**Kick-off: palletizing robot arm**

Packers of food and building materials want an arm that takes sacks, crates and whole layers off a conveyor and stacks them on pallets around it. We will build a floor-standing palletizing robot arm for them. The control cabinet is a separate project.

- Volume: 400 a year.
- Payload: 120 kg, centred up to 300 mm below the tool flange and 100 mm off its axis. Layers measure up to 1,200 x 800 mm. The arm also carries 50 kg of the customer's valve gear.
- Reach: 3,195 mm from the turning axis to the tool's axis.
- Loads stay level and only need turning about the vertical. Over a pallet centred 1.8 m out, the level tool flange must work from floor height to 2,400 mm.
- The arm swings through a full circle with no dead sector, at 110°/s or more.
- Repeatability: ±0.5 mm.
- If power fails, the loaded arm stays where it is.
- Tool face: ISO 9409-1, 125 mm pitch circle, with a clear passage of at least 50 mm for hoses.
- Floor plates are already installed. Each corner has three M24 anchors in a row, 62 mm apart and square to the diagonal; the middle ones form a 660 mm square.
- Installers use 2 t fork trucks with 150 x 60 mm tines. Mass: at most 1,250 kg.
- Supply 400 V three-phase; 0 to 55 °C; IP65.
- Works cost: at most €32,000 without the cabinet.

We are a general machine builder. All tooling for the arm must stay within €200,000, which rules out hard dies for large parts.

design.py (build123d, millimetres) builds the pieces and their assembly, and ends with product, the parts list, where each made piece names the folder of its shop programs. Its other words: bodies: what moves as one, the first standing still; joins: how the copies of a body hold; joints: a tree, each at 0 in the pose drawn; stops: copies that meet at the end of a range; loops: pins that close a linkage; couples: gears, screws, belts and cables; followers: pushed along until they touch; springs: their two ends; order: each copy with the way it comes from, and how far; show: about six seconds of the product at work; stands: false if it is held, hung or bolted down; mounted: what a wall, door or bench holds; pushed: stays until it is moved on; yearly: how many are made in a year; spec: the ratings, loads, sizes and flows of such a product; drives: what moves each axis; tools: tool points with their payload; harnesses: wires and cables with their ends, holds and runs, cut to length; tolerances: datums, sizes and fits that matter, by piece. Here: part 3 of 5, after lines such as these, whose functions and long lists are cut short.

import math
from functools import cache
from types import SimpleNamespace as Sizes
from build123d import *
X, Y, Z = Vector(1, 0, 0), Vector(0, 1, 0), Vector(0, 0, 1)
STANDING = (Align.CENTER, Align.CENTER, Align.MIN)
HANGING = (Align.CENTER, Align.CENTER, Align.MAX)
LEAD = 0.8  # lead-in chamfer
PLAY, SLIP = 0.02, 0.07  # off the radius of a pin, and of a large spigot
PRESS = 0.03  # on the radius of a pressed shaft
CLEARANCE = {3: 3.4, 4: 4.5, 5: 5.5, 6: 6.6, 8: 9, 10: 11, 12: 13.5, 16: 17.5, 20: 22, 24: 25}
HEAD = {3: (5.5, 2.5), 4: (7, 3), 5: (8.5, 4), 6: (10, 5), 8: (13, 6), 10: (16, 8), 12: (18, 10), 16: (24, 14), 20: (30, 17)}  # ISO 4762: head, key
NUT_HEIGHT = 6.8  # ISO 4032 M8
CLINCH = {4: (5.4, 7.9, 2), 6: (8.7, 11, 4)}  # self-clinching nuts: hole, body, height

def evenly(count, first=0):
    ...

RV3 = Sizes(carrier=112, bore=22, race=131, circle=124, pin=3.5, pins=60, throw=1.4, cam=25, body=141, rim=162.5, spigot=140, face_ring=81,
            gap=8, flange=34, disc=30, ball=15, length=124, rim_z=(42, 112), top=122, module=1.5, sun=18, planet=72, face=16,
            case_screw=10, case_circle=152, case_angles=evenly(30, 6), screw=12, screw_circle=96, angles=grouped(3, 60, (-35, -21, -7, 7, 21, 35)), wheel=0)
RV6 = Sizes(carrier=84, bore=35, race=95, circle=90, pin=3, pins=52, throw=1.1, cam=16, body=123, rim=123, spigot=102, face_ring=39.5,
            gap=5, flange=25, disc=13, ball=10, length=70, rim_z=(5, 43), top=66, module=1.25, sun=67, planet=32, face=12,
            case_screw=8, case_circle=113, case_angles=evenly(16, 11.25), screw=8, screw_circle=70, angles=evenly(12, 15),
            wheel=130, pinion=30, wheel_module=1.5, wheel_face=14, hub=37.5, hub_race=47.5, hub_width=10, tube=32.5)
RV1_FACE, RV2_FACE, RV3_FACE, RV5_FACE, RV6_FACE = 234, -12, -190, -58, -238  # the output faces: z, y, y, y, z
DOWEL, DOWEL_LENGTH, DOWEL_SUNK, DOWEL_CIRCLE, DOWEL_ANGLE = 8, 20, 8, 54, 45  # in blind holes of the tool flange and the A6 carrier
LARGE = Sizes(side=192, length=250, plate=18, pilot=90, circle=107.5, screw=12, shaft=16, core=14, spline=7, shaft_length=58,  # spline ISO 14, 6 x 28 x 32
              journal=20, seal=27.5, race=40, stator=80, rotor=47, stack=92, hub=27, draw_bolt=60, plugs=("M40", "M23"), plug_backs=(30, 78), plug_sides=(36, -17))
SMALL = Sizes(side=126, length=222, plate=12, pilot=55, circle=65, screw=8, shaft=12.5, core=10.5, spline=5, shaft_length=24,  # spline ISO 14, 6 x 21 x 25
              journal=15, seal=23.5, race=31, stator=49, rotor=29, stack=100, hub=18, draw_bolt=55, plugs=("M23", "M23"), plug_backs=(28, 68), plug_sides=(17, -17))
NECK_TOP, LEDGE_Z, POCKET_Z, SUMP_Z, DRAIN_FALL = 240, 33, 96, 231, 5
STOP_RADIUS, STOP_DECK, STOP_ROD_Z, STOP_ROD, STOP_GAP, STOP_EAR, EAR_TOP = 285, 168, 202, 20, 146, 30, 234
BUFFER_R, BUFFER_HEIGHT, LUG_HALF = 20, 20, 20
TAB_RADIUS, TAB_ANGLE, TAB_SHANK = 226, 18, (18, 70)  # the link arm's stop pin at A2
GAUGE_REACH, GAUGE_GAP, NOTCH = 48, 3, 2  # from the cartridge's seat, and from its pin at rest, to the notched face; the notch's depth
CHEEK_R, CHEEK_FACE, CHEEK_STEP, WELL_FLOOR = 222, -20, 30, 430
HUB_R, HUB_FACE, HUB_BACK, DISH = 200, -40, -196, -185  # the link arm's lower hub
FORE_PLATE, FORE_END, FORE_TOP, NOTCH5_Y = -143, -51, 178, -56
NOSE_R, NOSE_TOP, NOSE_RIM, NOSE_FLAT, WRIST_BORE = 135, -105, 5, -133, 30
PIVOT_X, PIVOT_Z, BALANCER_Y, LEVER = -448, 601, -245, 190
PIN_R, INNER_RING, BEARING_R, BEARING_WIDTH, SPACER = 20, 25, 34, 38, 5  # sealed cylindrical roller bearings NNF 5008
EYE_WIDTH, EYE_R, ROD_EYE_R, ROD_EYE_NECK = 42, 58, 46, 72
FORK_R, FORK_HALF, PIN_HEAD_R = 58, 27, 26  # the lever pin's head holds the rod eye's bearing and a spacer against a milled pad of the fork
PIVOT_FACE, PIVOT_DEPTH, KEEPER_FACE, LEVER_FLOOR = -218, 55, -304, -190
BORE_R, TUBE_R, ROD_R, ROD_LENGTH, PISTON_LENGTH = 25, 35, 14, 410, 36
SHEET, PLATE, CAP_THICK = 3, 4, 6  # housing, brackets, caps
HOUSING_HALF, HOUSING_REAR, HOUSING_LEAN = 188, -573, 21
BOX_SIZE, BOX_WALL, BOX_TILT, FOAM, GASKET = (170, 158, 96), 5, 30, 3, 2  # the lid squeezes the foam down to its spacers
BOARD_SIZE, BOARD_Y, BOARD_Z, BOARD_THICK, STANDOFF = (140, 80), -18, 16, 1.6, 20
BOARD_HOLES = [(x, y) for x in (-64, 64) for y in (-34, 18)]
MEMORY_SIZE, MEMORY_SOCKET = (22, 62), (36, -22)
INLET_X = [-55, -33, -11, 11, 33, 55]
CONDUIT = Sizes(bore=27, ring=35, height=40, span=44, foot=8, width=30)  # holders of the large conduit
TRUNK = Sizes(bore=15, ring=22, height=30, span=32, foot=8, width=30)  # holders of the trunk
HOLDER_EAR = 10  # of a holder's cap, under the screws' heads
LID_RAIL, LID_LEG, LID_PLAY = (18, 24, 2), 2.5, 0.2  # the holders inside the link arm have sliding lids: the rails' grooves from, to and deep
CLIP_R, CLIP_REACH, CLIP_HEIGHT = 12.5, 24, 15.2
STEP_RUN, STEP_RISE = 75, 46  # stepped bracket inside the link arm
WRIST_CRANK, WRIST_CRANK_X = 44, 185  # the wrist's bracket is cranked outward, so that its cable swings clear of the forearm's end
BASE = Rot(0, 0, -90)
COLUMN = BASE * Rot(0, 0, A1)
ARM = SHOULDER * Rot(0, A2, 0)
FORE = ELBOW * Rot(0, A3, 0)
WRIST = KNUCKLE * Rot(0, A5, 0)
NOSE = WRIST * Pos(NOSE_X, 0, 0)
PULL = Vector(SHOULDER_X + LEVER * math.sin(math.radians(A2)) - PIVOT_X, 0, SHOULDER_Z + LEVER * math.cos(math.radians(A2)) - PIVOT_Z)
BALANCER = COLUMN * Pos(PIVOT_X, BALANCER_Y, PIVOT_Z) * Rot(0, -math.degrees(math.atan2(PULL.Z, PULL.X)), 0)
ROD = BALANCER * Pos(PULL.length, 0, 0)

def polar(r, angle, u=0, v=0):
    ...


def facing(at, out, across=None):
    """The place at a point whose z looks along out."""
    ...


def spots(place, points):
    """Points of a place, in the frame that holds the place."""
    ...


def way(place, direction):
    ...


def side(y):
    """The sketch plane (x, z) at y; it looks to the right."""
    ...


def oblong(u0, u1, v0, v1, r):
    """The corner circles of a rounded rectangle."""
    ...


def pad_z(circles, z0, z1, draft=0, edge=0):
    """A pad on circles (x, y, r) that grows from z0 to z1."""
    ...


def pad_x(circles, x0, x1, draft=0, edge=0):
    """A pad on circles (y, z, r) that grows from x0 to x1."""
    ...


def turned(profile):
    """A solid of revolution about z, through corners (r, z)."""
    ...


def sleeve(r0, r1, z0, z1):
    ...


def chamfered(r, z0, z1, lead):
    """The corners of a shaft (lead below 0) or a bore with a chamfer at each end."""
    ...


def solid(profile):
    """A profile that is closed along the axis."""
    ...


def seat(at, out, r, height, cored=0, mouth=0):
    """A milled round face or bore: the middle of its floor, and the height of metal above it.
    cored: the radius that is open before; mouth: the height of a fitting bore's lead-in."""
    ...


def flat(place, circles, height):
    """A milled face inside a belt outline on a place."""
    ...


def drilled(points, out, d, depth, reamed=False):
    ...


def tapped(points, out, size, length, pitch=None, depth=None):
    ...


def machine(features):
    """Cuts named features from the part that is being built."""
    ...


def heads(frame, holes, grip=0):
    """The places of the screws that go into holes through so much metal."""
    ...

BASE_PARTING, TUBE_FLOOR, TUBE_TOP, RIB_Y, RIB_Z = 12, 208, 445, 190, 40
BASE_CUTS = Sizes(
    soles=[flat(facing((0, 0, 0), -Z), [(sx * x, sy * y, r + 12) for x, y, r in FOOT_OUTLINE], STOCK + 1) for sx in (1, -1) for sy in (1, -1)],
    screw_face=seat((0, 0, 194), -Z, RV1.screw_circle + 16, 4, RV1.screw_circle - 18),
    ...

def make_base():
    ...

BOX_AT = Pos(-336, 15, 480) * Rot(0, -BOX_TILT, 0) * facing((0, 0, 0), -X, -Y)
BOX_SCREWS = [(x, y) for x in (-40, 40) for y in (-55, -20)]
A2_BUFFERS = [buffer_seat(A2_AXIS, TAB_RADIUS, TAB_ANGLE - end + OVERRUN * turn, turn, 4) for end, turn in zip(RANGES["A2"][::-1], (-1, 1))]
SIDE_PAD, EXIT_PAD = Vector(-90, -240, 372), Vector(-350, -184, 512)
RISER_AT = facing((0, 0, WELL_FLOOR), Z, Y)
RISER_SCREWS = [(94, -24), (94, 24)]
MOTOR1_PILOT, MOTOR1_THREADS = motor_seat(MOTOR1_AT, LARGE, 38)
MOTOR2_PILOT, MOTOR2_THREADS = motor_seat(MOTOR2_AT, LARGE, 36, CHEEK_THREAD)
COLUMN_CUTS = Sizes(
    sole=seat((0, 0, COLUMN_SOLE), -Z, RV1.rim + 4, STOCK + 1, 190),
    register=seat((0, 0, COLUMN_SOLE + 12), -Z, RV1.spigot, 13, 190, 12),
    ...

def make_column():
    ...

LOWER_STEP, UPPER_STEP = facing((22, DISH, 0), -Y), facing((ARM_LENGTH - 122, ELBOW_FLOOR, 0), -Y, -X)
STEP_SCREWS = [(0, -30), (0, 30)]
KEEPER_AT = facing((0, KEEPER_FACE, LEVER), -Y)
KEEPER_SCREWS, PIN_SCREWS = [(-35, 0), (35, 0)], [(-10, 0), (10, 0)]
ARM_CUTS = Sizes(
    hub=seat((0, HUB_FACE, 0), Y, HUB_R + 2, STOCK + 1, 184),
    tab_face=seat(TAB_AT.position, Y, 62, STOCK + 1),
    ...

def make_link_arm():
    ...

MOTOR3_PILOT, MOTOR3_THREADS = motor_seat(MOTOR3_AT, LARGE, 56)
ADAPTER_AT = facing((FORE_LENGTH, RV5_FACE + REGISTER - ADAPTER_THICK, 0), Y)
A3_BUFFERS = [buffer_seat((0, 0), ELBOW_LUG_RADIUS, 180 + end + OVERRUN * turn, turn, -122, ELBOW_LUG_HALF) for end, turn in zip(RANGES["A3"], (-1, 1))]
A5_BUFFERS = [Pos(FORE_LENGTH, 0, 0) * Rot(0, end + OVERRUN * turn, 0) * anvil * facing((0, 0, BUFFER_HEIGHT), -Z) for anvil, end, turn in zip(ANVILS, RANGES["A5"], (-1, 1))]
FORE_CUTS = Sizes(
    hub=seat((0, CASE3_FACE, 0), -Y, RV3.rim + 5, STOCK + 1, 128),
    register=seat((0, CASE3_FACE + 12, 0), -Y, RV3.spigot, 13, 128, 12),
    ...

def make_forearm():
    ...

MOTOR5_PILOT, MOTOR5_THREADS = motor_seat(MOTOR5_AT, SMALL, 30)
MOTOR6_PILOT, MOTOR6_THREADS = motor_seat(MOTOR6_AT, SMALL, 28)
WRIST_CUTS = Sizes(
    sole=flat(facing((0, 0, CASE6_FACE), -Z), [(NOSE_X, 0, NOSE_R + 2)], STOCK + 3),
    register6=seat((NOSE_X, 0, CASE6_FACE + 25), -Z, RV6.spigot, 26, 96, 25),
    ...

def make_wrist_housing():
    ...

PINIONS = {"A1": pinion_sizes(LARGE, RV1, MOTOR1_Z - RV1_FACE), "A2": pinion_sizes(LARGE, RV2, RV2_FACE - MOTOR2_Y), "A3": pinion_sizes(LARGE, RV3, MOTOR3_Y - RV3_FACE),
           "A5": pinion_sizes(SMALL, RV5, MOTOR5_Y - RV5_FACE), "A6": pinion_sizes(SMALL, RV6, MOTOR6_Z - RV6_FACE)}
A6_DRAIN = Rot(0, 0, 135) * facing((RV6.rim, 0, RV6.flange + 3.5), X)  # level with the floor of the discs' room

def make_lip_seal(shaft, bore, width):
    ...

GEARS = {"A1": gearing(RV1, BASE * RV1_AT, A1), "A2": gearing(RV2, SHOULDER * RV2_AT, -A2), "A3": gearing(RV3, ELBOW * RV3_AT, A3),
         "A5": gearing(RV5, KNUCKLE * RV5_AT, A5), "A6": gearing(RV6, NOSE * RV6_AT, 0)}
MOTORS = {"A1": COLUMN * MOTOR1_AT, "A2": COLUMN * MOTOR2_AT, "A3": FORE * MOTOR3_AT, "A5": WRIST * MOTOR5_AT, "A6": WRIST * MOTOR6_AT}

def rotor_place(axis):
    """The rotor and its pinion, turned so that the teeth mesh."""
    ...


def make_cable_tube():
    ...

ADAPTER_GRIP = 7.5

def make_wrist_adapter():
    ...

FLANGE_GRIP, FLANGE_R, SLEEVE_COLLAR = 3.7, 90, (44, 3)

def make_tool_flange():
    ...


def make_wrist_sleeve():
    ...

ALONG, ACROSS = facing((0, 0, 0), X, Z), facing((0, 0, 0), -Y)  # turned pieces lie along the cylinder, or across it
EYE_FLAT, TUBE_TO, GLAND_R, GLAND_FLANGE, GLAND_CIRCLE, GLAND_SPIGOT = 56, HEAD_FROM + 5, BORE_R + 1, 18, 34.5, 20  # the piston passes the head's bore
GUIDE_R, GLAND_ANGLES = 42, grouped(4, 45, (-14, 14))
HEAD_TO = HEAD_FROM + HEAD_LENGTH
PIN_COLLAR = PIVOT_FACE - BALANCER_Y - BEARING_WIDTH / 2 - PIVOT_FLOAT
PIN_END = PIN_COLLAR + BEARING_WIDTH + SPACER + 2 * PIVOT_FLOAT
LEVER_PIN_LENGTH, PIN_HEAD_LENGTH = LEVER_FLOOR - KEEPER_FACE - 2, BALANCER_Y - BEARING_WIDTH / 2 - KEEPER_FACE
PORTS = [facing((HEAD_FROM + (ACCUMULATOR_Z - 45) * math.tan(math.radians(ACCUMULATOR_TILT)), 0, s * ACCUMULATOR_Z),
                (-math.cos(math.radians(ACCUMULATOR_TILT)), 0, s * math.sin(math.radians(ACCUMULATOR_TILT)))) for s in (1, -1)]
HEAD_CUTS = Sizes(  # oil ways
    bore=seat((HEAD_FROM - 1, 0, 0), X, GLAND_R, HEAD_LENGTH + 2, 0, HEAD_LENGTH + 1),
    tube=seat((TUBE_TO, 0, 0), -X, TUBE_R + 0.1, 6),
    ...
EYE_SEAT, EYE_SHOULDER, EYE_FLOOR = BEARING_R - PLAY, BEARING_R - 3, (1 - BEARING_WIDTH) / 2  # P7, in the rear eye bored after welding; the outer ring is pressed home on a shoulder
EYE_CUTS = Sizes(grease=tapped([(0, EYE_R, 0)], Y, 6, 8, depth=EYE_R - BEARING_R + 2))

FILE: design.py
GLAND_O_RING, ROD_SEAL, PISTON_SEAL = (-12, 4, GLAND_R - 2.3), (-4, 8, ROD_R + 5), (-22, 8, BORE_R - 5)  # grooves: from, width, floor; the U-cups' to ISO 5597
GUIDE_TOP, WIPER, GLAND_SCREWS = GLAND_FLANGE, 7, [polar(GLAND_CIRCLE, a) for a in GLAND_ANGLES]
GLAND_CUTS = Sizes(screws=drilled([(x, y, GUIDE_TOP) for x, y in GLAND_SCREWS], Z, CLEARANCE[8], GUIDE_TOP + 1))


def groove(sizes, r):
    start, width, floor = sizes
    return sleeve(r, floor, start, start + width)


RUNNING = 0.04  # play on the radius of piston and rod
GUIDE_OUTSIDE = [(GLAND_R - PLAY - LEAD, -GLAND_SPIGOT), (GLAND_R - PLAY, LEAD - GLAND_SPIGOT), (GLAND_R - PLAY, 0), (GUIDE_R, 0), (GUIDE_R, GUIDE_TOP)]
GUIDE_BORE = [(ROD_R + RUNNING + LEAD, -GLAND_SPIGOT), (ROD_R + RUNNING, LEAD - GLAND_SPIGOT), (ROD_R + RUNNING, GUIDE_TOP - WIPER), (ROD_SEAL[2], GUIDE_TOP - WIPER),
              (ROD_SEAL[2], GUIDE_TOP - LEAD), (ROD_SEAL[2] + LEAD, GUIDE_TOP)]


def make_rod_guide():
    with BuildPart() as guide:
        add(turned(GUIDE_OUTSIDE + GUIDE_BORE[::-1]))
        add(groove(GLAND_O_RING, GLAND_R), mode=Mode.SUBTRACT)
        add(groove(ROD_SEAL, ROD_R), mode=Mode.SUBTRACT)  # the guide's own land backs the seal's heel
        machine(GLAND_CUTS)
    return guide.part


PISTON_GRIP, PISTON_HOLE, PISTON_SOCKET = 19, 16.5, 9
PISTON_OUTSIDE = chamfered(BORE_R - RUNNING, PISTON_SOCKET, -PISTON_LENGTH, -1)
PISTON_FRONT = [(ROD_R + 0.5, PISTON_SOCKET), (ROD_R + PLAY, PISTON_SOCKET - 0.5), (ROD_R + PLAY, 0), (PISTON_HOLE / 2, 0)]
PISTON_BACK = [(13.5, -PISTON_LENGTH), (13, 0.5 - PISTON_LENGTH), (13, -PISTON_GRIP), (PISTON_HOLE / 2, -PISTON_GRIP)]


def make_piston():
    with BuildPart() as piston:
        add(turned(PISTON_OUTSIDE + PISTON_BACK + PISTON_FRONT[::-1]))
        add(groove(PISTON_SEAL, BORE_R), mode=Mode.SUBTRACT)
    return piston.part


ROD_LEAD, ROD_FLATS = (0.5, 2), 24  # the seals' lead-in at each end; across the spanner flats, which never enter the guide
ROD_OUTSIDE = [(ROD_R - ROD_LEAD[0], 0), (ROD_R, -ROD_LEAD[1]), (ROD_R, ROD_LEAD[1] - ROD_LENGTH), (ROD_R - ROD_LEAD[0], -ROD_LENGTH)]
ROD_CUTS = Sizes(ends=[tapped([(0, 0, z)], Z * s, 16, 28) for z, s in ((0, 1), (-ROD_LENGTH, -1))],
                 flats=[flat(facing((s * ROD_FLATS / 2, 0, -50), X * s), oblong(-18, 18, -9, 9, 7), ROD_R - ROD_FLATS / 2) for s in (1, -1)])


def make_piston_rod():
    with BuildPart() as rod:  # hard-chromed bar, as sold
        add(turned(solid(ROD_OUTSIDE)))
        machine(ROD_CUTS)
    return rod.part


ROD_EYE_OUTLINE = [(0, 0, ROD_EYE_R), (4 - ROD_EYE_NECK, 16, 4), (4 - ROD_EYE_NECK, -16, 4)]
ROD_EYE_CUTS = Sizes(bore=seat((0, 0, EYE_FLOOR), Z, EYE_SEAT, EYE_WIDTH / 2 - EYE_FLOOR + 1, 0, EYE_WIDTH / 2 - EYE_FLOOR),
                     shoulder=seat((0, 0, -EYE_WIDTH / 2 - 1), Z, EYE_SHOULDER, 4), stud=tapped([(-ROD_EYE_NECK, 0, 0)], -X, 16, 24, depth=28),
                     grease=tapped([(0, ROD_EYE_R, 0)], Y, 6, 8, depth=ROD_EYE_R - BEARING_R + 2))


def make_rod_eye():
    with BuildPart() as eye:
        add(pad_z(ROD_EYE_OUTLINE, -EYE_WIDTH / 2, EYE_WIDTH / 2))
        machine(ROD_EYE_CUTS)
    return eye.part


STOP_PIN = [(TAB_SHANK[0] - 1, -TAB_SHANK[1]), (TAB_SHANK[0] + PRESS, 2 - TAB_SHANK[1]), (TAB_SHANK[0] + PRESS, 0), (LUG_HALF, 0),
            *chamfered(LUG_HALF, 0, CHEEK_STEP - 6 - HUB_FACE, -2)[2:]]


def make_stop_pin():
    return turned(solid(STOP_PIN))


JOURNAL = PIN_R - 0.01  # g6: the balancer is pushed onto its pivot by hand
PIVOT_PIN = [(PIN_R - 1, -PIVOT_DEPTH + 2), (PIN_R + PRESS, 4 - PIVOT_DEPTH), (PIN_R + PRESS, 0), (INNER_RING, 0), (INNER_RING, PIN_COLLAR), (JOURNAL, PIN_COLLAR),
             (JOURNAL, PIN_END - 2), (PIN_R - 1, PIN_END)]
RING_SEAT, PIN_HEAD, RING_SEAT_END = PIN_R + 0.008, PIN_HEAD_R - 0.01, -PIN_HEAD_LENGTH - BEARING_WIDTH  # the lever pin is m5 in its bearing; nose and head are g6 in the fork
LEVER_PIN = [(PIN_R - 2, -LEVER_PIN_LENGTH), (JOURNAL, 3 - LEVER_PIN_LENGTH), (JOURNAL, RING_SEAT_END - 2), (RING_SEAT, RING_SEAT_END), (RING_SEAT, -PIN_HEAD_LENGTH),
             *chamfered(PIN_HEAD, -PIN_HEAD_LENGTH, 0, -1)]


def pin_cuts(profile):
    return Sizes(screws=tapped([(x, y, profile[-1][1]) for x, y in PIN_SCREWS], Z, 8, 16))


def pin_of(profile):
    with BuildPart() as pin:
        add(turned(solid(profile)))
        machine(pin_cuts(profile))
    return pin.part


def make_pivot_pin():
    return pin_of(PIVOT_PIN)


def make_lever_pin():
    return pin_of(LEVER_PIN)


def make_accumulator():
    with BuildPart() as accumulator:
        add(turned([(0, 16), (58, 16), (58, 160), (0, 160)]))
        fillet(accumulator.edges().filter_by(GeomType.CIRCLE), 48)
        add(sleeve(50, 59.5, 84, 92))  # the weld round its waist
        add(turned([(0, -14), (11, -14), (11, 0), (13, 0), (13, 150), (19, 150), (19, 172), (17, 174), (0, 174)]))
        with BuildSketch():
            RegularPolygon(18, 6, major_radius=False)
        extrude(amount=22)
        add([pad_z([(0, 0, 51)], z0, z1, 0, 42) for z0, z1 in ((87, 22), (89, 154))], mode=Mode.SUBTRACT)  # oil, diaphragm, nitrogen
        Cylinder(5, 60, mode=Mode.SUBTRACT)
    return accumulator.part


def make_fitting(profile):
    """A bought fitting with an M10 x 1 stud (ISO 9974, captive seal) and a hexagon."""
    with BuildPart() as fitting:
        add(turned([(0, -8), (5, -8), (5, 6), *profile, (0, profile[-1][1])]))
        with BuildSketch():
            RegularPolygon(7, 6, major_radius=False)
        extrude(amount=8)
    return fitting.part


CUFF, CUFF_WALL = 10, 3
VENT_D, VENT_ANGLES = 4, (160, 200)  # the bellows breathes and drains through two holes in its underside
BELLOWS_END = PULL.length - ROD_EYE_NECK - HEAD_TO - CUFF - 4


def make_bellows():
    """Clamped to the rod guide and, by its cuff, to the rod; its eight folds open to the whole stroke."""
    start, end = GUIDE_TOP + 12, BELLOWS_END - 3
    folds = [(r, start + (end - start) * k / 15) for k, r in enumerate([47, 22] * 8)]
    with BuildPart() as bellows:
        add(turned([(GUIDE_R, 1), (GUIDE_R + CUFF_WALL, 1), (GUIDE_R + CUFF_WALL, GUIDE_TOP), *folds, (ROD_R + CUFF_WALL, end + 2), (ROD_R + CUFF_WALL, BELLOWS_END),
                    (ROD_R + 0.2, BELLOWS_END), (ROD_R + 0.2, end + 1), *((r - 5, z) for r, z in folds[::-1])]))
        with Locations(*(Rot(Z=a) * Pos(GUIDE_R, 0, (GUIDE_TOP + start) / 2) * Rot(Y=90) for a in VENT_ANGLES)):
            Cylinder(VENT_D / 2, 4 * CUFF_WALL, mode=Mode.SUBTRACT)
    return bellows.part


def make_band_clamp(r):
    with BuildPart() as clamp:
        add(sleeve(r, r + 0.8, -4, 4))
        add(pad_z(oblong(r + 0.3, r + 4, -4, 4, 1), -3.5, 3.5))  # its ear, pinched shut
    return clamp.part


def make_wiper():
    return turned([(ROD_SEAL[2], 0), (ROD_SEAL[2], WIPER), (ROD_R + 2.5, WIPER), (ROD_R + 0.5, WIPER + 3), (ROD_R - 0.2, WIPER + 3), (ROD_R + 1.5, WIPER - 2), (ROD_R + 1.5, 0)])


def make_gauge_dial():
    with BuildPart() as dial:
        add(turned(solid([(29, 31), (29, 33), (1.5, 33), (1.5, 34)])))
        with Locations((0, 0, 33)), PolarLocations(24.5, 17, -45, 270, endpoint=True):  # a tick for each 25 bar
            Box(5, 0.8, 0.6, mode=Mode.SUBTRACT)
    return dial.part


def make_gauge_hand():
    with BuildPart() as hand:
        add(pad_z([(0, 0, 4), (*polar(22, 75), 0.6)], 33, 34))
        with Locations((0, 0, 34)):
            Hole(1.5)
    return hand.part


# ================================================================ sheet metal
# A path is the section of a piece's underside in the plane (x, z); the metal lies to its left, and y runs along the bends.


def sheet(path, y0, y1, thickness=PLATE, **holes):
    return Sizes(path=path, y0=y0, y1=y1, t=thickness, holes=Sizes(**holes))


def punched(points, out, size, thickness=PLATE):
    return drilled(points, out, CLEARANCE[size], thickness + 1)


def threaded(points, out, size, thickness=PLATE):
    """Holes with a self-clinching nut in their far end."""
    holes = drilled(points, out, CLINCH[size][0], thickness + 1)
    holes.nut = size
    return holes


def holder_threads(place, holder, thickness=PLATE):
    return threaded(spots(place, [(0, s * holder.span) for s in (1, -1)]), way(place, Z), 6, thickness)


def bent(s, trim=()):
    """A strip bent along its path with an inside radius of one thickness, less the solids that trim it, with its holes."""
    corners = [Vector(p) for p in s.path]
    lefts = [Z.cross(b - a).normalized() for a, b in zip(corners, corners[1:])]
    mitres = [(a + b) / (1 + a.dot(b)) for a, b in zip(lefts[:1] + lefts, lefts + lefts[-1:])]
    upper = [p + m * s.t for p, m in zip(corners, mitres)]
    with BuildPart() as strip:
        with BuildSketch(side(s.y0)) as section:
            Polygon(*corners, *upper[::-1], align=None)
            for k in range(1, len(corners) - 1):
                inside, outside = (upper[k], corners[k]) if lefts[k - 1].cross(lefts[k]).Z > 0 else (corners[k], upper[k])
                fillet(section.vertices().sort_by_distance(inside)[0], s.t)
                fillet(section.vertices().sort_by_distance(outside)[0], 2 * s.t)
        extrude(amount=s.y1 - s.y0, dir=Y)
        for waste in trim:
            add(waste, mode=Mode.SUBTRACT)
        machine(s.holes)
    return strip.part


def cut_plate(circles, thickness, holes):
    with BuildPart() as plate:
        add(pad_z(circles, 0, thickness))
        machine(holes)
    return plate.part


HOUSING_AT = Pos(HOUSING_REAR, 0, LEDGE_Z) * Rot(0, HOUSING_LEAN, 0) * facing((0, 0, 0), X, Y)  # z looks in through the slanted plate
HOUSING_SLANT, LID_LENGTH, FLOOR_LENGTH, TRAY_SCREW = 330, 160, 208, 20
FLOOR_AT = facing((-345, 0, LEDGE_Z), Z, Y)
LID_AT = Pos(spots(HOUSING_AT, [(0, HOUSING_SLANT, 12)])[0]) * Rot(0, 10, 0) * facing((0, 0, 0), -Z, Y)
FLOOR_HOLDER = facing((0, 17, SHEET), Z, Y)
MOTOR_PORT, DATA_PORT = facing((0, 100, 0), -Z, X), facing((0, 260, 0), -Z, X)  # on the connector plate
EARTH_STUD = facing((-110, 70, 0), -Z)
PLATE_WINDOW, PLATE_SCREWS = oblong(-55, 55, 24, 312, 10), [(x, y) for x in (-71, 71) for y in (32, 168, 304)]  # the whole cable set passes this window
PORT_24B, PORT_10B = (Sizes(u=18, v=length / 2, screws=[(x, s * span / 2) for x in (-16, 16) for s in (-1, 1)]) for length, span in ((112, 130), (66, 83)))  # EN 175301-801
PORT_HOOD = 40  # a sealed hood closes the back of each socket


def tray(length, **holes):
    inner = HOUSING_HALF - SHEET
    sides = [threaded([(s * inner, y, TRAY_SCREW) for y in (24, length - 24)], X * s, 6, SHEET) for s in (1, -1)]
    return sheet([(-inner, 32), (-inner, 0), (inner, 0), (inner, 32)], 0, length, SHEET, sides=sides, **holes)


FLOOR = tray(FLOOR_LENGTH, ledge=punched(spots(FLOOR_AT.inverse(), BASE_CUTS.floor.points + BASE_CUTS.holder.points + BASE_CUTS.earth.points), -Z, 6, SHEET))
LID = tray(LID_LENGTH)
HOUSING = sheet([(-HOUSING_HALF, 260), (-HOUSING_HALF, 0), (HOUSING_HALF, 0), (HOUSING_HALF, 260)], 0, 380, SHEET,
                sides=[punched([p + X * s * SHEET for at, part in ((FLOOR_AT, FLOOR), (LID_AT, LID)) for p in spots(HOUSING_AT.inverse() * at, part.holes.sides[k].points)], X * s, 6, SHEET)
                       for k, s in enumerate((1, -1))],
                window=flat(Pos(0, 0, -1), PLATE_WINDOW, SHEET + 2),
                plate=threaded(PLATE_SCREWS, -Z, 6, SHEET),
                earth=punched([EARTH_STUD.position], -Z, 8, SHEET))

CONNECTOR_PLATE = (oblong(-85, 85, 10, 326, 8), SHEET,
                   Sizes(ports=[flat(place * Pos(0, 0, -SHEET - 1), oblong(-p.u, p.u, -p.v, p.v, 3), SHEET + 2) for place, p in ((MOTOR_PORT, PORT_24B), (DATA_PORT, PORT_10B))],
                         port_screws=threaded(spots(MOTOR_PORT, PORT_24B.screws) + spots(DATA_PORT, PORT_10B.screws), -Z, 4, SHEET),
                         screws=punched(PLATE_SCREWS, -Z, 6, SHEET)))
COVER_SCREWS = [(p.Y, p.Z) for p in HOUSING.holes.sides[0].points]  # a cover on each side lies under the screws of floor and lid
HOUSING_COVER = ([(*p, 12) for p in COVER_SCREWS], SHEET, Sizes(screws=punched(COVER_SCREWS, -Z, 6, SHEET)))
HAND_WINDOW = oblong(120, 270, 55, 150, 20)  # under each cover


def make_connector_housing():
    front = [(-338, 0, LEDGE_Z), (-250, 0, 195), (-290, 0, 225), *spots(LID_AT, [(0, LID_LENGTH), (0, 0)])]
    with BuildPart() as waste:
        with BuildSketch(Plane.YZ):
            Rectangle(1000, 1000)
            Polygon((4, -1), (4, 10), *((p.Y, p.Z) for p in spots(HOUSING_AT.inverse(), front)), (HOUSING_SLANT, -1), align=None, mode=Mode.SUBTRACT)
        extrude(amount=HOUSING_HALF + 1, both=True)
    return bent(HOUSING, [waste.part, pad_x(HAND_WINDOW, -HOUSING_HALF - 1, HOUSING_HALF + 1)])


def make_connector_plate():
    return cut_plate(*CONNECTOR_PLATE)


def make_housing_cover():
    return cut_plate(*HOUSING_COVER)


GUARD = sheet([(216, 230), (216, POCKET_Z), (258, POCKET_Z)], -56, 56, foot=punched(BASE_CUTS.guard.points, -Z, 6))
CABLE_TRAY_AT = facing((0, 0, RIB_Z - SHEET), Z, Y)  # the trunk is tied down on it, clear of the floor
TRAY_DEPTH, TRAY_TIE = 31, 110
CABLE_TRAY = sheet([(s * x, z) for s in (-1, 1) for x, z in [(150, -TRAY_DEPTH), (168, 0), (RIB_Y + 12, 0)][::s]], -170, 230, SHEET,
                   ribs=punched(spots(CABLE_TRAY_AT.inverse(), BASE_CUTS.tray.points), Z, 6, SHEET),
                   tie=punched([(x, TRAY_TIE, SHEET - TRAY_DEPTH) for x in (-10, 10)], Z, 8, SHEET))
RISER_HEIGHT, RISER_THICK = 260, 5  # the holder's screws stand above the well's rim
RISER_HOLDER = facing((TRUNK.height, 0, RISER_HEIGHT), -X, Z)
RISER = sheet([(TRUNK.height, RISER_HEIGHT + 20), (TRUNK.height, 44), (68, 44), (68, 0), (110, 0)], -42, 42, RISER_THICK,
              foot=punched(RISER_SCREWS, -Z, 8, RISER_THICK), holder=holder_threads(RISER_HOLDER, TRUNK, RISER_THICK))
SIDE_AT, EXIT_AT = facing(SIDE_PAD, Z, -Y), facing(EXIT_PAD, Z, -Y)
SIDE_HOLDER, EXIT_HOLDER = facing((105, 0, 28), Z, Y), facing((34, 0, -48), -Z, X)
PAD_HOLES = punched([(0, -24, 0), (0, 24, 0)], -X, 8)
SIDE = sheet([(162, 28), (0, 28), (0, -16)], -38, 38, wall=PAD_HOLES, holder=holder_threads(SIDE_HOLDER, CONDUIT))
EXIT = sheet([(0, 16), (0, -48), (52, -48)], -55, 55, wall=PAD_HOLES, holder=holder_threads(EXIT_HOLDER, CONDUIT))
STEP_HOLDER = Pos(STEP_RUN, 0, STEP_RISE)
STEP = sheet([(-11, 0), (22, 0), (22, STEP_RISE - PLATE), (STEP_RUN + 16, STEP_RISE - PLATE)], -54, 54,
             foot=punched(STEP_SCREWS, -Z, 6), holder=holder_threads(STEP_HOLDER, CONDUIT))
ELBOW_BRACKET_AT, ELBOW_SHELF, ELBOW_THICK = facing((0, FORE_PLATE, 0), Z, Y), 173, 5
ELBOW_HOLDER = Pos(46, -90, ELBOW_SHELF + ELBOW_THICK) * Rot(0, 0, -55)
ELBOW_BRACKET = sheet([(0, 78), (0, ELBOW_SHELF), (88, ELBOW_SHELF)], -262, -50, ELBOW_THICK,
                      wall=punched(spots(ELBOW_BRACKET_AT.inverse(), FORE_CUTS.bracket.points), X, 8, ELBOW_THICK), holder=holder_threads(ELBOW_HOLDER, CONDUIT, ELBOW_THICK))


def make_elbow_bracket():
    return bent(ELBOW_BRACKET, [pad_x([(20, 151, 10), (-110, 113, 40), (-185, 60, 10), (20, 60, 10)], -10, 10),
                                pad_x([(-152, 200, 10), (-152, 166, 10), (-275, 124, 10), (-275, 200, 10)], -10, 120)])


WRIST_CLIP_SCREW, WRIST_EARTH_SCREWS = (136, -96), [(170, -118), (150, -118)]
WRIST_OUTLINE = [(*WRIST_CLIP_SCREW, 13), (160, -160, 12), (178, -176, 12), (210, -176, 12), (210, -118, 12), (176, -96, -10)]
WRIST_SHELF = WRIST_CRANK + PLATE
WRIST_BRACKET = sheet([(120, WRIST_CRANK), (WRIST_CRANK_X, WRIST_CRANK), (WRIST_CRANK_X, 0), (225, 0)], -190, -80,
                      wall=punched([(p.X, p.Z, PLATE) for p in WRIST_CUTS.bracket.points], Z, 8),
                      clip=threaded([(x, z, WRIST_SHELF) for x, z in (WRIST_CLIP_SCREW, *WRIST_EARTH_SCREWS)], Z, 6))
PIVOT_CAP = ([(0, 0, 48)], CAP_THICK, Sizes(pin=punched(PIN_SCREWS, -Z, 8, CAP_THICK)))
KEEPER = ([(0, 0, 44)], CAP_THICK, Sizes(screws=punched(PIN_SCREWS + KEEPER_SCREWS, -Z, 8, CAP_THICK)))
CLAMP_RING_AT = facing(ARM_CUTS.floor.at, -Y)  # spreads the load of the A3 carrier's screws on the aluminium
CLAMP_RING = ([(0, 0, RV3.screw_circle + 12)], PLATE, Sizes(screws=punched(spots(CLAMP_RING_AT.inverse(), ARM_CUTS.carrier.points), -Z, RV3.screw),
                                                           window=seat((0, 0, -1), Z, RV3.screw_circle - 13, PLATE + 2)))
HAND_COVER = ([(0, 0, 65)], SHEET, Sizes(screws=punched([polar(55, a) for a in evenly(4, 45)], -Z, 5, SHEET)))


def make_housing_floor():
    return bent(FLOOR)


def make_housing_lid():
    return bent(LID)


def make_front_guard():
    return bent(GUARD)


def make_cable_tray():
    return bent(CABLE_TRAY)


def make_riser_bracket():
    return bent(RISER)


def make_side_bracket():
    return bent(SIDE)


def make_exit_bracket():
    return bent(EXIT)


def make_stepped_bracket():
    return bent(STEP)


def make_wrist_bracket():
    with BuildPart() as waste:
        add(pad_z(oblong(100, 250, -210, -60, 5), -1, WRIST_SHELF + 1))
        add(pad_z(WRIST_OUTLINE, -1, WRIST_SHELF + 1), mode=Mode.SUBTRACT)
    return bent(WRIST_BRACKET, [waste.part])


def make_pivot_cap():
    return cut_plate(*PIVOT_CAP)


def make_keeper_plate():
    return cut_plate(*KEEPER)


def make_clamp_ring():
    return cut_plate(*CLAMP_RING)


def make_forearm_cover():
    return cut_plate(*HAND_COVER)


# ================================================================ converter box

BOX_DRAFT = 1.5
BOX_OUTLINE = oblong(-BOX_SIZE[0] / 2, BOX_SIZE[0] / 2, -BOX_SIZE[1] / 2, BOX_SIZE[1] / 2, 10)
LID_SCREWS = [(x, y) for x, y, _ in BOX_OUTLINE]
BOARD_AT = Pos(0, BOARD_Y, BOARD_Z)
MEMORY_AT = BOARD_AT * Pos(BOARD_HOLES[2][0], (BOARD_HOLES[2][1] + BOARD_HOLES[3][1]) / 2, BOARD_THICK + STANDOFF)
MEMORY_HOLES = [(0, s * (BOARD_HOLES[3][1] - BOARD_HOLES[2][1]) / 2) for s in (-1, 1)]
INLET_WALL = Pos(0, BOX_SIZE[1] / 2, BOX_SIZE[2] + 2) * Rot(-BOX_DRAFT, 0, 0)
INLETS = [INLET_WALL * facing((x, 0, -77), Y) for x in INLET_X]
BOX_CUTS = Sizes(
    rim=flat(Pos(0, 0, BOX_SIZE[2]), [(x, y, r + 10) for x, y, r in BOX_OUTLINE], 3),
    lid=tapped([(x, y, BOX_SIZE[2]) for x, y in LID_SCREWS], Z, 5, 10),
    column=drilled([(x, y, 0) for x, y in BOX_SCREWS], -Z, CLEARANCE[6], BOX_WALL + 1),
    posts=tapped(spots(BOARD_AT, BOARD_HOLES), Z, 3, 8),
    inlets=tapped([place.position for place in INLETS], way(INLETS[0], Z), 12, BOX_WALL + 4, 1.5, BOX_WALL + 7),
)


@cache
def box_casting():
    top = BOX_SIZE[2] + 2
    with BuildPart() as box:
        add(pad_z(BOX_OUTLINE, top, 0, BOX_DRAFT, 7))
        add(pad_z([(x, y, r - BOX_WALL) for x, y, r in BOX_OUTLINE], top, BOX_WALL, BOX_DRAFT, 2), mode=Mode.SUBTRACT)
        add([pad_z([(x, y, 8.5)], top, top - 20, 0, 4) for x, y in LID_SCREWS])
        add([pad_z([(p.X, p.Y, 4.5)], BOX_WALL - 1, BOARD_Z, 3) for p in BOX_CUTS.posts.points])
    return box.part


def make_converter_box():
    with BuildPart() as box:
        add(box_casting())
        machine(BOX_CUTS)
    return box.part


BOX_LID = (BOX_OUTLINE, SHEET, Sizes(screws=punched(LID_SCREWS, -Z, 5, SHEET)))
BOX_GASKET = (BOX_OUTLINE, FOAM, Sizes(spacers=drilled(LID_SCREWS, -Z, 10.2, FOAM + 1),
                                       window=flat(Pos(0, 0, -1), oblong(7 - BOX_SIZE[0] / 2, BOX_SIZE[0] / 2 - 7, 7 - BOX_SIZE[1] / 2, BOX_SIZE[1] / 2 - 7, 32), FOAM + 2)))


def make_box_lid():
    return cut_plate(*BOX_LID)


def make_box_gasket():
    return cut_plate(*BOX_GASKET)


def bare_board(size, holes):
    with BuildPart() as board:
        Box(*size, BOARD_THICK, align=STANDING)
        with Locations(*holes):
            Hole(1.6)
    return board.part


def make_converter_board():
    return bare_board(BOARD_SIZE, BOARD_HOLES)


def make_memory_board():
    return bare_board(MEMORY_SIZE, MEMORY_HOLES)


# ================================================================ standard parts


@cache
def make_screw(size, length):
    head, key = HEAD[size]
    with BuildPart() as screw:
        add(turned([(0, -length), (size / 2 - 0.5, -length), (size / 2, 0.5 - length), (size / 2, 0), (head / 2, 0), (head / 2, 0.9 * size), (0.44 * head, size), (0, size)]))
        with BuildSketch(Plane.XY.offset(size)):
            RegularPolygon(key / 2, 6, major_radius=False)
        extrude(amount=-0.55 * size, mode=Mode.SUBTRACT)
    return screw.part


@cache
def make_bolt(length):
    with BuildPart() as bolt:  # ISO 4017 M8
        Cylinder(4, length, align=HANGING)
        with BuildSketch():
            RegularPolygon(6.5, 6, major_radius=False)
        extrude(amount=5.3)
    return bolt.part


def make_nut():
    with BuildPart() as nut:  # ISO 4032 M8
        with BuildSketch():
            RegularPolygon(6.5, 6, major_radius=False)
            Circle(4, mode=Mode.SUBTRACT)
        extrude(amount=NUT_HEIGHT)
    return nut.part


def make_clinch_nut(size):
    hole, body, height = CLINCH[size]
    return turned([(size / 2, -0.9), (hole / 2, -0.9), (hole / 2, 0), (body / 2, 0), (body / 2, height), (size / 2, height)])


def make_grease_nipple():
    with BuildPart() as nipple:  # DIN 3405 A, M6
        with BuildSketch():
            RegularPolygon(3.5, 6, major_radius=False)
        extrude(amount=3)
        Cylinder(3, 6, align=HANGING)
        add(turned([(0, 1.5), (0.8, 1.5), (2.6, 3), (0, 3)]), mode=Mode.SUBTRACT)
    return nipple.part


def make_u_cup(r0, r1):
    """A seal for the room between two radii; its lips look to -z and stand out by their preload."""
    middle = (r0 + r1) / 2
    return turned([(r0 + 0.1, 0), (r1 - 0.1, 0), (r1 + 0.3, -6), (r1 - 0.8, -7), (middle, -3.5), (r0 + 0.8, -7), (r0 - 0.3, -6)])


def make_stud(size, length, key=0):
    with BuildPart() as stud:
        Cylinder(size / 2, length, align=HANGING)
        chamfer(stud.edges().filter_by(GeomType.CIRCLE), 0.6)
        if key:
            with BuildSketch():
                RegularPolygon(key / 2, 6, major_radius=False)
            extrude(amount=-size / 2, mode=Mode.SUBTRACT)
    return stud.part


def make_dowel():
    lead = 0.2 * DOWEL
    with BuildPart() as pin:  # ISO 8734, m6
        with Locations((0, 0, lead)):
            Cylinder(DOWEL / 2, DOWEL_LENGTH - lead, align=STANDING)
        fillet(pin.edges().sort_by(Axis.Z)[-1], 0.08 * DOWEL)
        Cone(DOWEL / 2 - lead * math.tan(math.radians(15)), DOWEL / 2, lead, align=STANDING)
    return pin.part


def make_oil_plug(size=18, length=10, key=8):
    with BuildPart() as plug:  # DIN 906: it seals in the thread, so the face round it stays as cast
        Cylinder(size / 2, length, align=HANGING)
        with BuildSketch():
            RegularPolygon(key / 2, 6, major_radius=False)
        extrude(amount=-length / 2, mode=Mode.SUBTRACT)
    return plug.part


def make_cartridge():
    tip = GAUGE_GAP - GAUGE_REACH  # its spring holds the pin back, clear of the other link
    return turned([(0, tip), (1.5, tip + 2.5), (1.5, -30), (5, -30), (5, -12), (6, -12), (6, 0), (9, 0), (9, 4), (7.5, 4), (7.5, 11), (6.5, 12), (0, 12)])


def make_buffer():
    return turned([(0, -12), (4, -12), (4, 0), (BUFFER_R, 0), (BUFFER_R, BUFFER_HEIGHT - 2), (BUFFER_R - 2, BUFFER_HEIGHT), (0, BUFFER_HEIGHT)])


def make_holder(h):
    """The saddle of a split cable holder; the cable runs along x."""
    with BuildPart() as holder:
        add(pad_z(oblong(-h.width / 2, h.width / 2, -h.ring, h.ring, 3), 0, h.height))
        add(pad_z([(0, h.span, 8), (0, -h.span, 8)], 0, h.height))
        add(pad_x([(0, h.height, h.bore)], -h.width, h.width), mode=Mode.SUBTRACT)
        with Locations((0, h.span), (0, -h.span)):
            Hole(CLEARANCE[6] / 2)
    return holder.part


def make_holder_cap(h):
    with BuildPart() as cap:
        add(pad_x([(0, h.height, h.ring)], -h.width / 2, h.width / 2))
        split(bisect_by=Plane.XY.offset(h.height))
        add(pad_z([(0, h.span, 8), (0, -h.span, 8)], h.height, h.height + HOLDER_EAR))
        add(pad_x([(0, h.height, h.bore)], -h.width, h.width), mode=Mode.SUBTRACT)
        with Locations((0, h.span), (0, -h.span)):
            Hole(CLEARANCE[6] / 2)
    return cap.part


def make_arm_holder():
    """An open saddle on a foot, with a groove in each flank for its lid."""
    h, (low, high, deep) = CONDUIT, LID_RAIL
    with BuildPart() as holder:  # the rib that sits in a corrugation of the conduit is not drawn
        add(pad_z(oblong(-h.width / 2, h.width / 2, -h.span - 8, h.span + 8, 6), 0, h.foot))
        Box(h.width, 2 * h.ring, h.height, align=STANDING)
        add(pad_x([(0, h.height, h.bore)], -h.width, h.width), mode=Mode.SUBTRACT)
        with Locations((0, h.ring, low), (0, -h.ring, low)):
            Box(h.width, 2 * deep, high - low, align=STANDING, mode=Mode.SUBTRACT)
        with Locations((0, h.span), (0, -h.span)):
            Hole(CLEARANCE[6] / 2)
    return holder.part


def make_arm_holder_lid():
    """Pushed on along the conduit by hand, until the beads on its legs snap in behind the saddle."""
    h, (low, high, deep) = CONDUIT, LID_RAIL
    length, inner = h.width + 8, h.ring + LID_PLAY
    with BuildPart() as lid:
        add(pad_x([(0, h.height, inner + LID_LEG)], -length / 2, length / 2))
        split(bisect_by=Plane.XY.offset(h.height))
        add(pad_x([(0, h.height, h.bore)], -length, length), mode=Mode.SUBTRACT)
        for s in (1, -1):
            with Locations((0, s * (inner + LID_LEG / 2), low + LID_PLAY)):
                Box(length, LID_LEG, h.height - low - LID_PLAY, align=STANDING)
            with Locations((0, s * inner, low + LID_PLAY)):
                Box(length, 2 * deep, high - low - 2 * LID_PLAY, align=STANDING)
            with Locations(*((x * (h.width / 2 + 1.6), s * (inner + 0.8), high) for x in (1, -1))):
                Cylinder(1.5, 4, align=STANDING)
    return lid.part


def make_clip():
    """A cushioned P-clip about its screw; the cable runs along x."""
    r = CLIP_R + 2.5
    with BuildPart() as clip:
        add(pad_z(oblong(-8, 8, -8, CLIP_REACH, 3), 0, 2.5))
        add(pad_x([(CLIP_REACH, CLIP_HEIGHT, r)], -8.5, 8.5))
        add(pad_x([(CLIP_REACH, CLIP_HEIGHT, CLIP_R)], -10, 10), mode=Mode.SUBTRACT)
        Hole(3.2)
    return clip.part


INLET_HEIGHT = 14


def make_box_socket():
    with BuildPart() as socket:  # M12, A-coded, IEC 61076-2-101; its metal body takes the cable's screen to the box
        add(turned([(3.4, -8), (6, -8), (6, INLET_HEIGHT), (0, INLET_HEIGHT), (0, 0), (3.4, 0)]))
        with BuildSketch():
            RegularPolygon(7.5, 6, major_radius=False)
        extrude(amount=5)
    return socket.part


def make_supply_inlet():
    with BuildPart() as inlet:  # M12 with twelve pins, IEC 61076-2-101: no resolver plug fits it, and its own plug fits no resolver socket
        add(make_box_socket())
        with Locations((0, 0, INLET_HEIGHT)):
            Hole(4.2, 8)
        for r, count in ((1.1, 3), (3, 9)):
            with Locations((0, 0, INLET_HEIGHT - 8)), PolarLocations(r, count):
                Cylinder(0.3, 6, align=STANDING)
    return inlet.part


def make_port(p):
    """A rectangular industrial socket: bulkhead housing with its insert, protective cover and locking levers, and the hood in which its cables are sealed and their screens end."""
    u, v = p.u, p.v
    with BuildPart() as port:
        add(pad_z(oblong(-u - 4, u + 4, -v - 14, v + 14, 4), 0, 5))
        add(pad_z(oblong(-u - 3, u + 3, -v - 2, v + 2, 5), 5, 52, 0, 4))
        add(pad_z(oblong(1 - u, u - 1, 1 - v, v - 1, 3), 0, -PORT_HOOD, 0, 2))
        add([pad_x([(s * (v - 18), 18, 7), (s * (v - 4), 42, 6)], -u - 6, u + 6) for s in (1, -1)])
        with Locations(*p.screws):
            Hole(CLEARANCE[4] / 2)
    return port.part


def make_standoff():
    with BuildPart() as standoff:
        with BuildSketch():
            RegularPolygon(2.75, 6, major_radius=False)
        extrude(amount=STANDOFF)
        Cylinder(1.5, 7, align=HANGING)
        with Locations((0, 0, STANDOFF)):
            Hole(1.5, 7)
    return standoff.part


# ================================================================ assembly

G1, G2, G3, G5, G6 = GEARS.values()
BIG, LITTLE = ("A1", "A2", "A3"), ("A5", "A6")
HOUSING_IN, FLOOR_IN, LID_IN, BOX_IN = BASE * HOUSING_AT, BASE * FLOOR_AT, BASE * LID_AT, COLUMN * BOX_AT
PLATE_IN = HOUSING_IN * Pos(0, 0, -SHEET)
STOP_IN = BASE * Pos(-STOP_RADIUS, 0, STOP_ROD_Z)
GUIDE_IN, ROD_IN = BALANCER * ALONG * Pos(0, 0, HEAD_TO), ROD * ALONG * Pos(0, 0, -ROD_EYE_NECK)
PISTON_IN = ROD_IN * Pos(0, 0, -ROD_LENGTH)
PIVOT_IN = COLUMN * facing((PIVOT_X, PIVOT_FACE, PIVOT_Z), -Y, Z)
WRIST_BRACKET_IN = WRIST * side(NOSE_FLAT).location
TRUNK_HOLDERS = [FLOOR_IN * FLOOR_HOLDER, COLUMN * RISER_AT * RISER_HOLDER]
CONDUIT_HOLDERS = [COLUMN * EXIT_AT * EXIT_HOLDER, COLUMN * SIDE_AT * SIDE_HOLDER, FORE * ELBOW_BRACKET_AT * ELBOW_HOLDER]
ARM_HOLDERS = [ARM * LOWER_STEP * STEP_HOLDER, ARM * UPPER_STEP * STEP_HOLDER]
CLIPS = [FORE * facing(FORE_CUTS.clips.points[1], -Y), FORE * facing(FORE_CUTS.clips.points[2], -Y, -X), WRIST_BRACKET_IN * Pos(*WRIST_CLIP_SCREW, WRIST_SHELF)]
GAUGE_IN, VALVE_IN = heads(BALANCER, HEAD_CUTS.fittings)
STOP_RING, WASHER, LUG, TOOTHED = 25, 3, 1.2, 1.3  # thicknesses: buffer ring, M20 washer, earth lug, contact washer
EARTH_WASHERS = [HOUSING_IN * facing(EARTH_STUD.position + Z * z, Z * s) for z, s in ((SHEET, 1), (0, -1))]  # their teeth bite through the coat
EARTH_NUTS = [EARTH_WASHERS[k] * Pos(0, 0, TOOTHED + z) for k, z in ((0, 0), (1, 0), (1, NUT_HEIGHT), (0, NUT_HEIGHT + LUG))]
# Earth points, each a screw of its own on a contact washer; the spare ones are for the user's tooling.
FORE_EARTHS, WRIST_EARTHS = heads(FORE, FORE_CUTS.earth), [WRIST_BRACKET_IN * Pos(x, z, WRIST_SHELF) for x, z in WRIST_EARTH_SCREWS]
EARTHS = dict(zip(("base earth", "trunk earth", "arm earth", "forearm earth", "wrist earth"),
                  (*heads(BASE, BASE_CUTS.earth, SHEET), *heads(ARM, ARM_CUTS.earth), FORE_EARTHS[0], WRIST_EARTHS[0])))
SPARE_EARTHS = {"forearm spare": FORE_EARTHS[1:], "wrist spare": WRIST_EARTHS[1:]}
EYES = [BALANCER * ACROSS, ROD * ACROSS]
# The sheets that have clinch nuts: copy, place, holes.
CLINCHED = [*((copy, place, holes) for copy, place, part in (("Housing floor-1", FLOOR_IN, FLOOR), ("Housing lid-1", LID_IN, LID)) for holes in part.holes.sides),
            ("Connector housing-1", HOUSING_IN, HOUSING.holes.plate), ("Connector plate-1", PLATE_IN, CONNECTOR_PLATE[-1].port_screws),
            ("Riser bracket-1", COLUMN * RISER_AT, RISER.holes.holder),
            ("Exit bracket-1", COLUMN * EXIT_AT, EXIT.holes.holder), ("Side bracket-1", COLUMN * SIDE_AT, SIDE.holes.holder),
            ("Stepped bracket-1", ARM * LOWER_STEP, STEP.holes.holder), ("Stepped bracket-2", ARM * UPPER_STEP, STEP.holes.holder),
            ("Elbow bracket-1", FORE * ELBOW_BRACKET_AT, ELBOW_BRACKET.holes.holder), ("Wrist bracket-1", WRIST_BRACKET_IN, WRIST_BRACKET.holes.clip)]


def holder_screws(place, holder, grip=None):
    return [place * Pos(0, s * holder.span, grip or holder.height + HOLDER_EAR) for s in (1, -1)]


def case_screws(g):
    return [g.case * facing((*polar(g.rv.case_circle, a), g.rv.rim_z[0]), -Z) for a in g.rv.case_angles]


def draw_bolts(axes):
    return {f"{axis} pinion": [rotor_place(axis) * facing((0, 0, PINIONS[axis].bolt), -Z)] for axis in axes}


def carrier_screws(g, grip):
    return [g.carrier * facing((*polar(g.rv.screw_circle, a), -grip), -Z) for a in g.rv.angles]


# The copies of each standard part, by the job that they do. Cap screws are of class 12.9; all screws and studs but those of the earth go in with thread lock.
FASTENERS = {
    "Cap screw M20x55": {"wrist": heads(FORE, FORE_CUTS.adapter, WASHER)},
    "Washer M20": {"wrist washers": heads(FORE, FORE_CUTS.adapter)},
    "Cap screw M16x70": {"A1 case": case_screws(G1), "A1 carrier": carrier_screws(G1, RV1_FACE - BASE_CUTS.screw_face.at.Z)},
    "Cap screw M16x40": {"piston": [PISTON_IN * facing((0, 0, -PISTON_GRIP - 1.5), -Z)]},
    "Bonded seal M22": {f"port seal {n}": [BALANCER * place] for n, place in enumerate(PORTS, 1)},
    "Bonded seal M16": {"piston washer": [PISTON_IN * facing((0, 0, -PISTON_GRIP), -Z)]},
    "Cap screw M12x50": {"A2 case": case_screws(G2), "A3 carrier": heads(ARM, ARM_CUTS.carrier, PLATE)},
    "Cap screw M12x40": {"A2 carrier": heads(COLUMN, COLUMN_CUTS.carrier), "A1 motor": heads(COLUMN, MOTOR1_THREADS, LARGE.plate),
                         "A2 motor": heads(COLUMN, MOTOR2_THREADS, LARGE.plate), "A3 motor": heads(FORE, MOTOR3_THREADS, LARGE.plate)},
    "Cap screw M10x90": {"A3 case": case_screws(G3)},
    "Cap screw M10x25": {"A5 carrier": carrier_screws(G5, ADAPTER_GRIP)},
    "Cap screw M8x60": {"A5 case": case_screws(G5), **draw_bolts(BIG)},
    "Cap screw M8x55": {"A6 case": case_screws(G6), **draw_bolts(LITTLE)},
    "Cap screw M8x30": {"A5 motor": heads(WRIST, MOTOR5_THREADS, SMALL.plate), "A6 motor": heads(WRIST, MOTOR6_THREADS, SMALL.plate),
                        "rod guide": heads(BALANCER, HEAD_CUTS.gland, GLAND_FLANGE)},
    "Cap screw M8x20": {"A6 carrier": carrier_screws(G6, FLANGE_GRIP)},
    "Hexagon bolt M8x16": {"riser": heads(COLUMN, COLUMN_CUTS.riser, RISER_THICK), "side bracket": heads(COLUMN, COLUMN_CUTS.side_bracket, PLATE),
                           "exit bracket": heads(COLUMN, COLUMN_CUTS.exit_bracket, PLATE), "pivot cap": heads(PIVOT_IN, pin_cuts(PIVOT_PIN).screws, CAP_THICK),
                           "keeper": [ARM * KEEPER_AT * Pos(x, y, CAP_THICK) for x, y in PIN_SCREWS + KEEPER_SCREWS],
                           "elbow bracket": heads(FORE, FORE_CUTS.bracket, ELBOW_THICK), "wrist bracket": heads(WRIST, WRIST_CUTS.bracket, PLATE)},
    "Cap screw M6x60": {f"conduit holder {k}": holder_screws(place, CONDUIT) for k, place in enumerate(CONDUIT_HOLDERS, 1)},
    "Cap screw M6x55": {f"trunk holder {k}": holder_screws(place, TRUNK) for k, place in enumerate(TRUNK_HOLDERS, 1)},
    "Cap screw M6x16": {"box": heads(COLUMN, COLUMN_CUTS.box, BOX_WALL + 1),
                        **{f"arm holder {k}": holder_screws(place, CONDUIT, CONDUIT.foot) for k, place in enumerate(ARM_HOLDERS, 1)},
                        **{f"{name} {hand}": heads(at, part.holes.sides[k], 2 * SHEET) for name, at, part in (("floor", FLOOR_IN, FLOOR), ("lid", LID_IN, LID))
                           for k, hand in enumerate(("left", "right"))}},
    "Bonded seal M6": {"box washers": heads(COLUMN, COLUMN_CUTS.box, BOX_WALL)},
    "Cap screw M6x12": {"floor": heads(BASE, BASE_CUTS.floor, SHEET), "guard": heads(BASE, BASE_CUTS.guard, PLATE), "tray": heads(BASE, BASE_CUTS.tray, SHEET),
                        "connector plate": heads(HOUSING_IN, HOUSING.holes.plate, SHEET),
                        **{f"clip {k}": [place * Pos(0, 0, 2.5)] for k, place in enumerate(CLIPS, 1)},
                        "steps": heads(ARM, ARM_CUTS.steps, PLATE)},
    "Earth screw M6x12": {**{name: [place * Pos(0, 0, TOOTHED + LUG)] for name, place in EARTHS.items()},
                          **{name: [place * Pos(0, 0, TOOTHED) for place in places] for name, places in SPARE_EARTHS.items()}},
    "Contact washer M6": {**{f"{name} washer": [place] for name, place in EARTHS.items()}, **{f"{name} washer": places for name, places in SPARE_EARTHS.items()}},
    "Cap screw M5x12": {"box lid": heads(BOX_IN, BOX_CUTS.lid, GASKET + SHEET), "cover": heads(FORE, FORE_CUTS.cover, SHEET)},
    "Lid spacer": {"lid spacers": heads(BOX_IN, BOX_CUTS.lid)},
    **{f"Clinch nut M{size}": {f"nuts {k}": [head * facing((0, 0, 0), -Z) for head in heads(place, holes, 1 - holes.depth)]
                               for k, (_, place, holes) in enumerate(CLINCHED) if holes.nut == size} for size in CLINCH},
    "Cap screw M4x10": {"ports": heads(PLATE_IN, CONNECTOR_PLATE[-1].port_screws, 5)},
    "Cap screw M3x6": {"converter": [BOX_IN * BOARD_AT * Pos(x, y, BOARD_THICK) for x, y in BOARD_HOLES[:2]],
                       "memory": [BOX_IN * MEMORY_AT * Pos(x, y, BOARD_THICK) for x, y in MEMORY_HOLES]},
    "Set screw M8x25": {"stop rod": heads(BASE, BASE_CUTS.rod_lock, -1)},
    "Dowel pin": {"flange dowel": [G6.carrier * Pos(*polar(DOWEL_CIRCLE, DOWEL_ANGLE), -DOWEL_SUNK)]},
    "Grease nipple": {"rear nipple": heads(BALANCER * ACROSS, EYE_CUTS.grease), "rod nipple": heads(ROD * ACROSS, ROD_EYE_CUTS.grease)},
    "Oil plug": {"A1 oil": heads(COLUMN, COLUMN_CUTS.oil), "A2 oil": heads(ARM, ARM_CUTS.oil), "A3 oil": heads(FORE, FORE_CUTS.oil),
                 "wrist oil": [place for holes in WRIST_CUTS.oil for place in heads(WRIST, holes)], "A1 drain": heads(BASE, BASE_CUTS.drain, -3),
                 "A2 drain": heads(ARM, ARM_CUTS.drain, -1), "A3 drain": heads(FORE, FORE_CUTS.drain), "A5 drain": heads(WRIST, WRIST_CUTS.drain)},
    "Small oil plug": {"A6 drain": [G6.case * A6_DRAIN]},
    "Zeroing cartridge": {"A1 zero": heads(BASE, BASE_CUTS.gauge), "A2 zero": heads(COLUMN, COLUMN_CUTS.gauge), "A3 zero": heads(FORE, FORE_CUTS.gauge3),
                          "A5 zero": heads(FORE, FORE_CUTS.gauge5), "A6 zero": heads(WRIST, WRIST_CUTS.gauge)},
    "Stop buffer": {f"{axis} buffer {k}": [frame * place] for axis, frame, places in (("A2", COLUMN, A2_BUFFERS), ("A3", FORE, A3_BUFFERS), ("A5", FORE, A5_BUFFERS))
                    for k, place in enumerate(places, 1)},
}


def at(places, piece):
    return [place * piece for place in places]


def every(name, piece):
    return at([place for places in FASTENERS[name].values() for place in places], piece)


def in_motors(axes, piece, *levels):
    return at([MOTORS[axis] * Pos(0, 0, z) for axis in axes for z in levels or [0]], piece)


if __name__ == "__main__":
    assembly = Compound(children=[
        BASE * make_base(),  # Base-1
        COLUMN * make_column(),  # Column-1
        ARM * make_link_arm(),  # Link arm-1
        FORE * make_forearm(),  # Forearm-1
        WRIST * make_wrist_housing(),  # Wrist housing-1

        FORE * ADAPTER_AT * make_wrist_adapter(),  # Wrist adapter-1
        NOSE * make_tool_flange(),  # Tool flange-1
        NOSE * make_wrist_sleeve(),  # Wrist sleeve-1
        NOSE * facing((0, 0, NOSE_TOP), -Z) * make_lip_seal(RV6.tube, RV6.tube + 10, 10),  # Sleeve seal-1
        BASE * make_cable_tube(),  # Cable tube-1
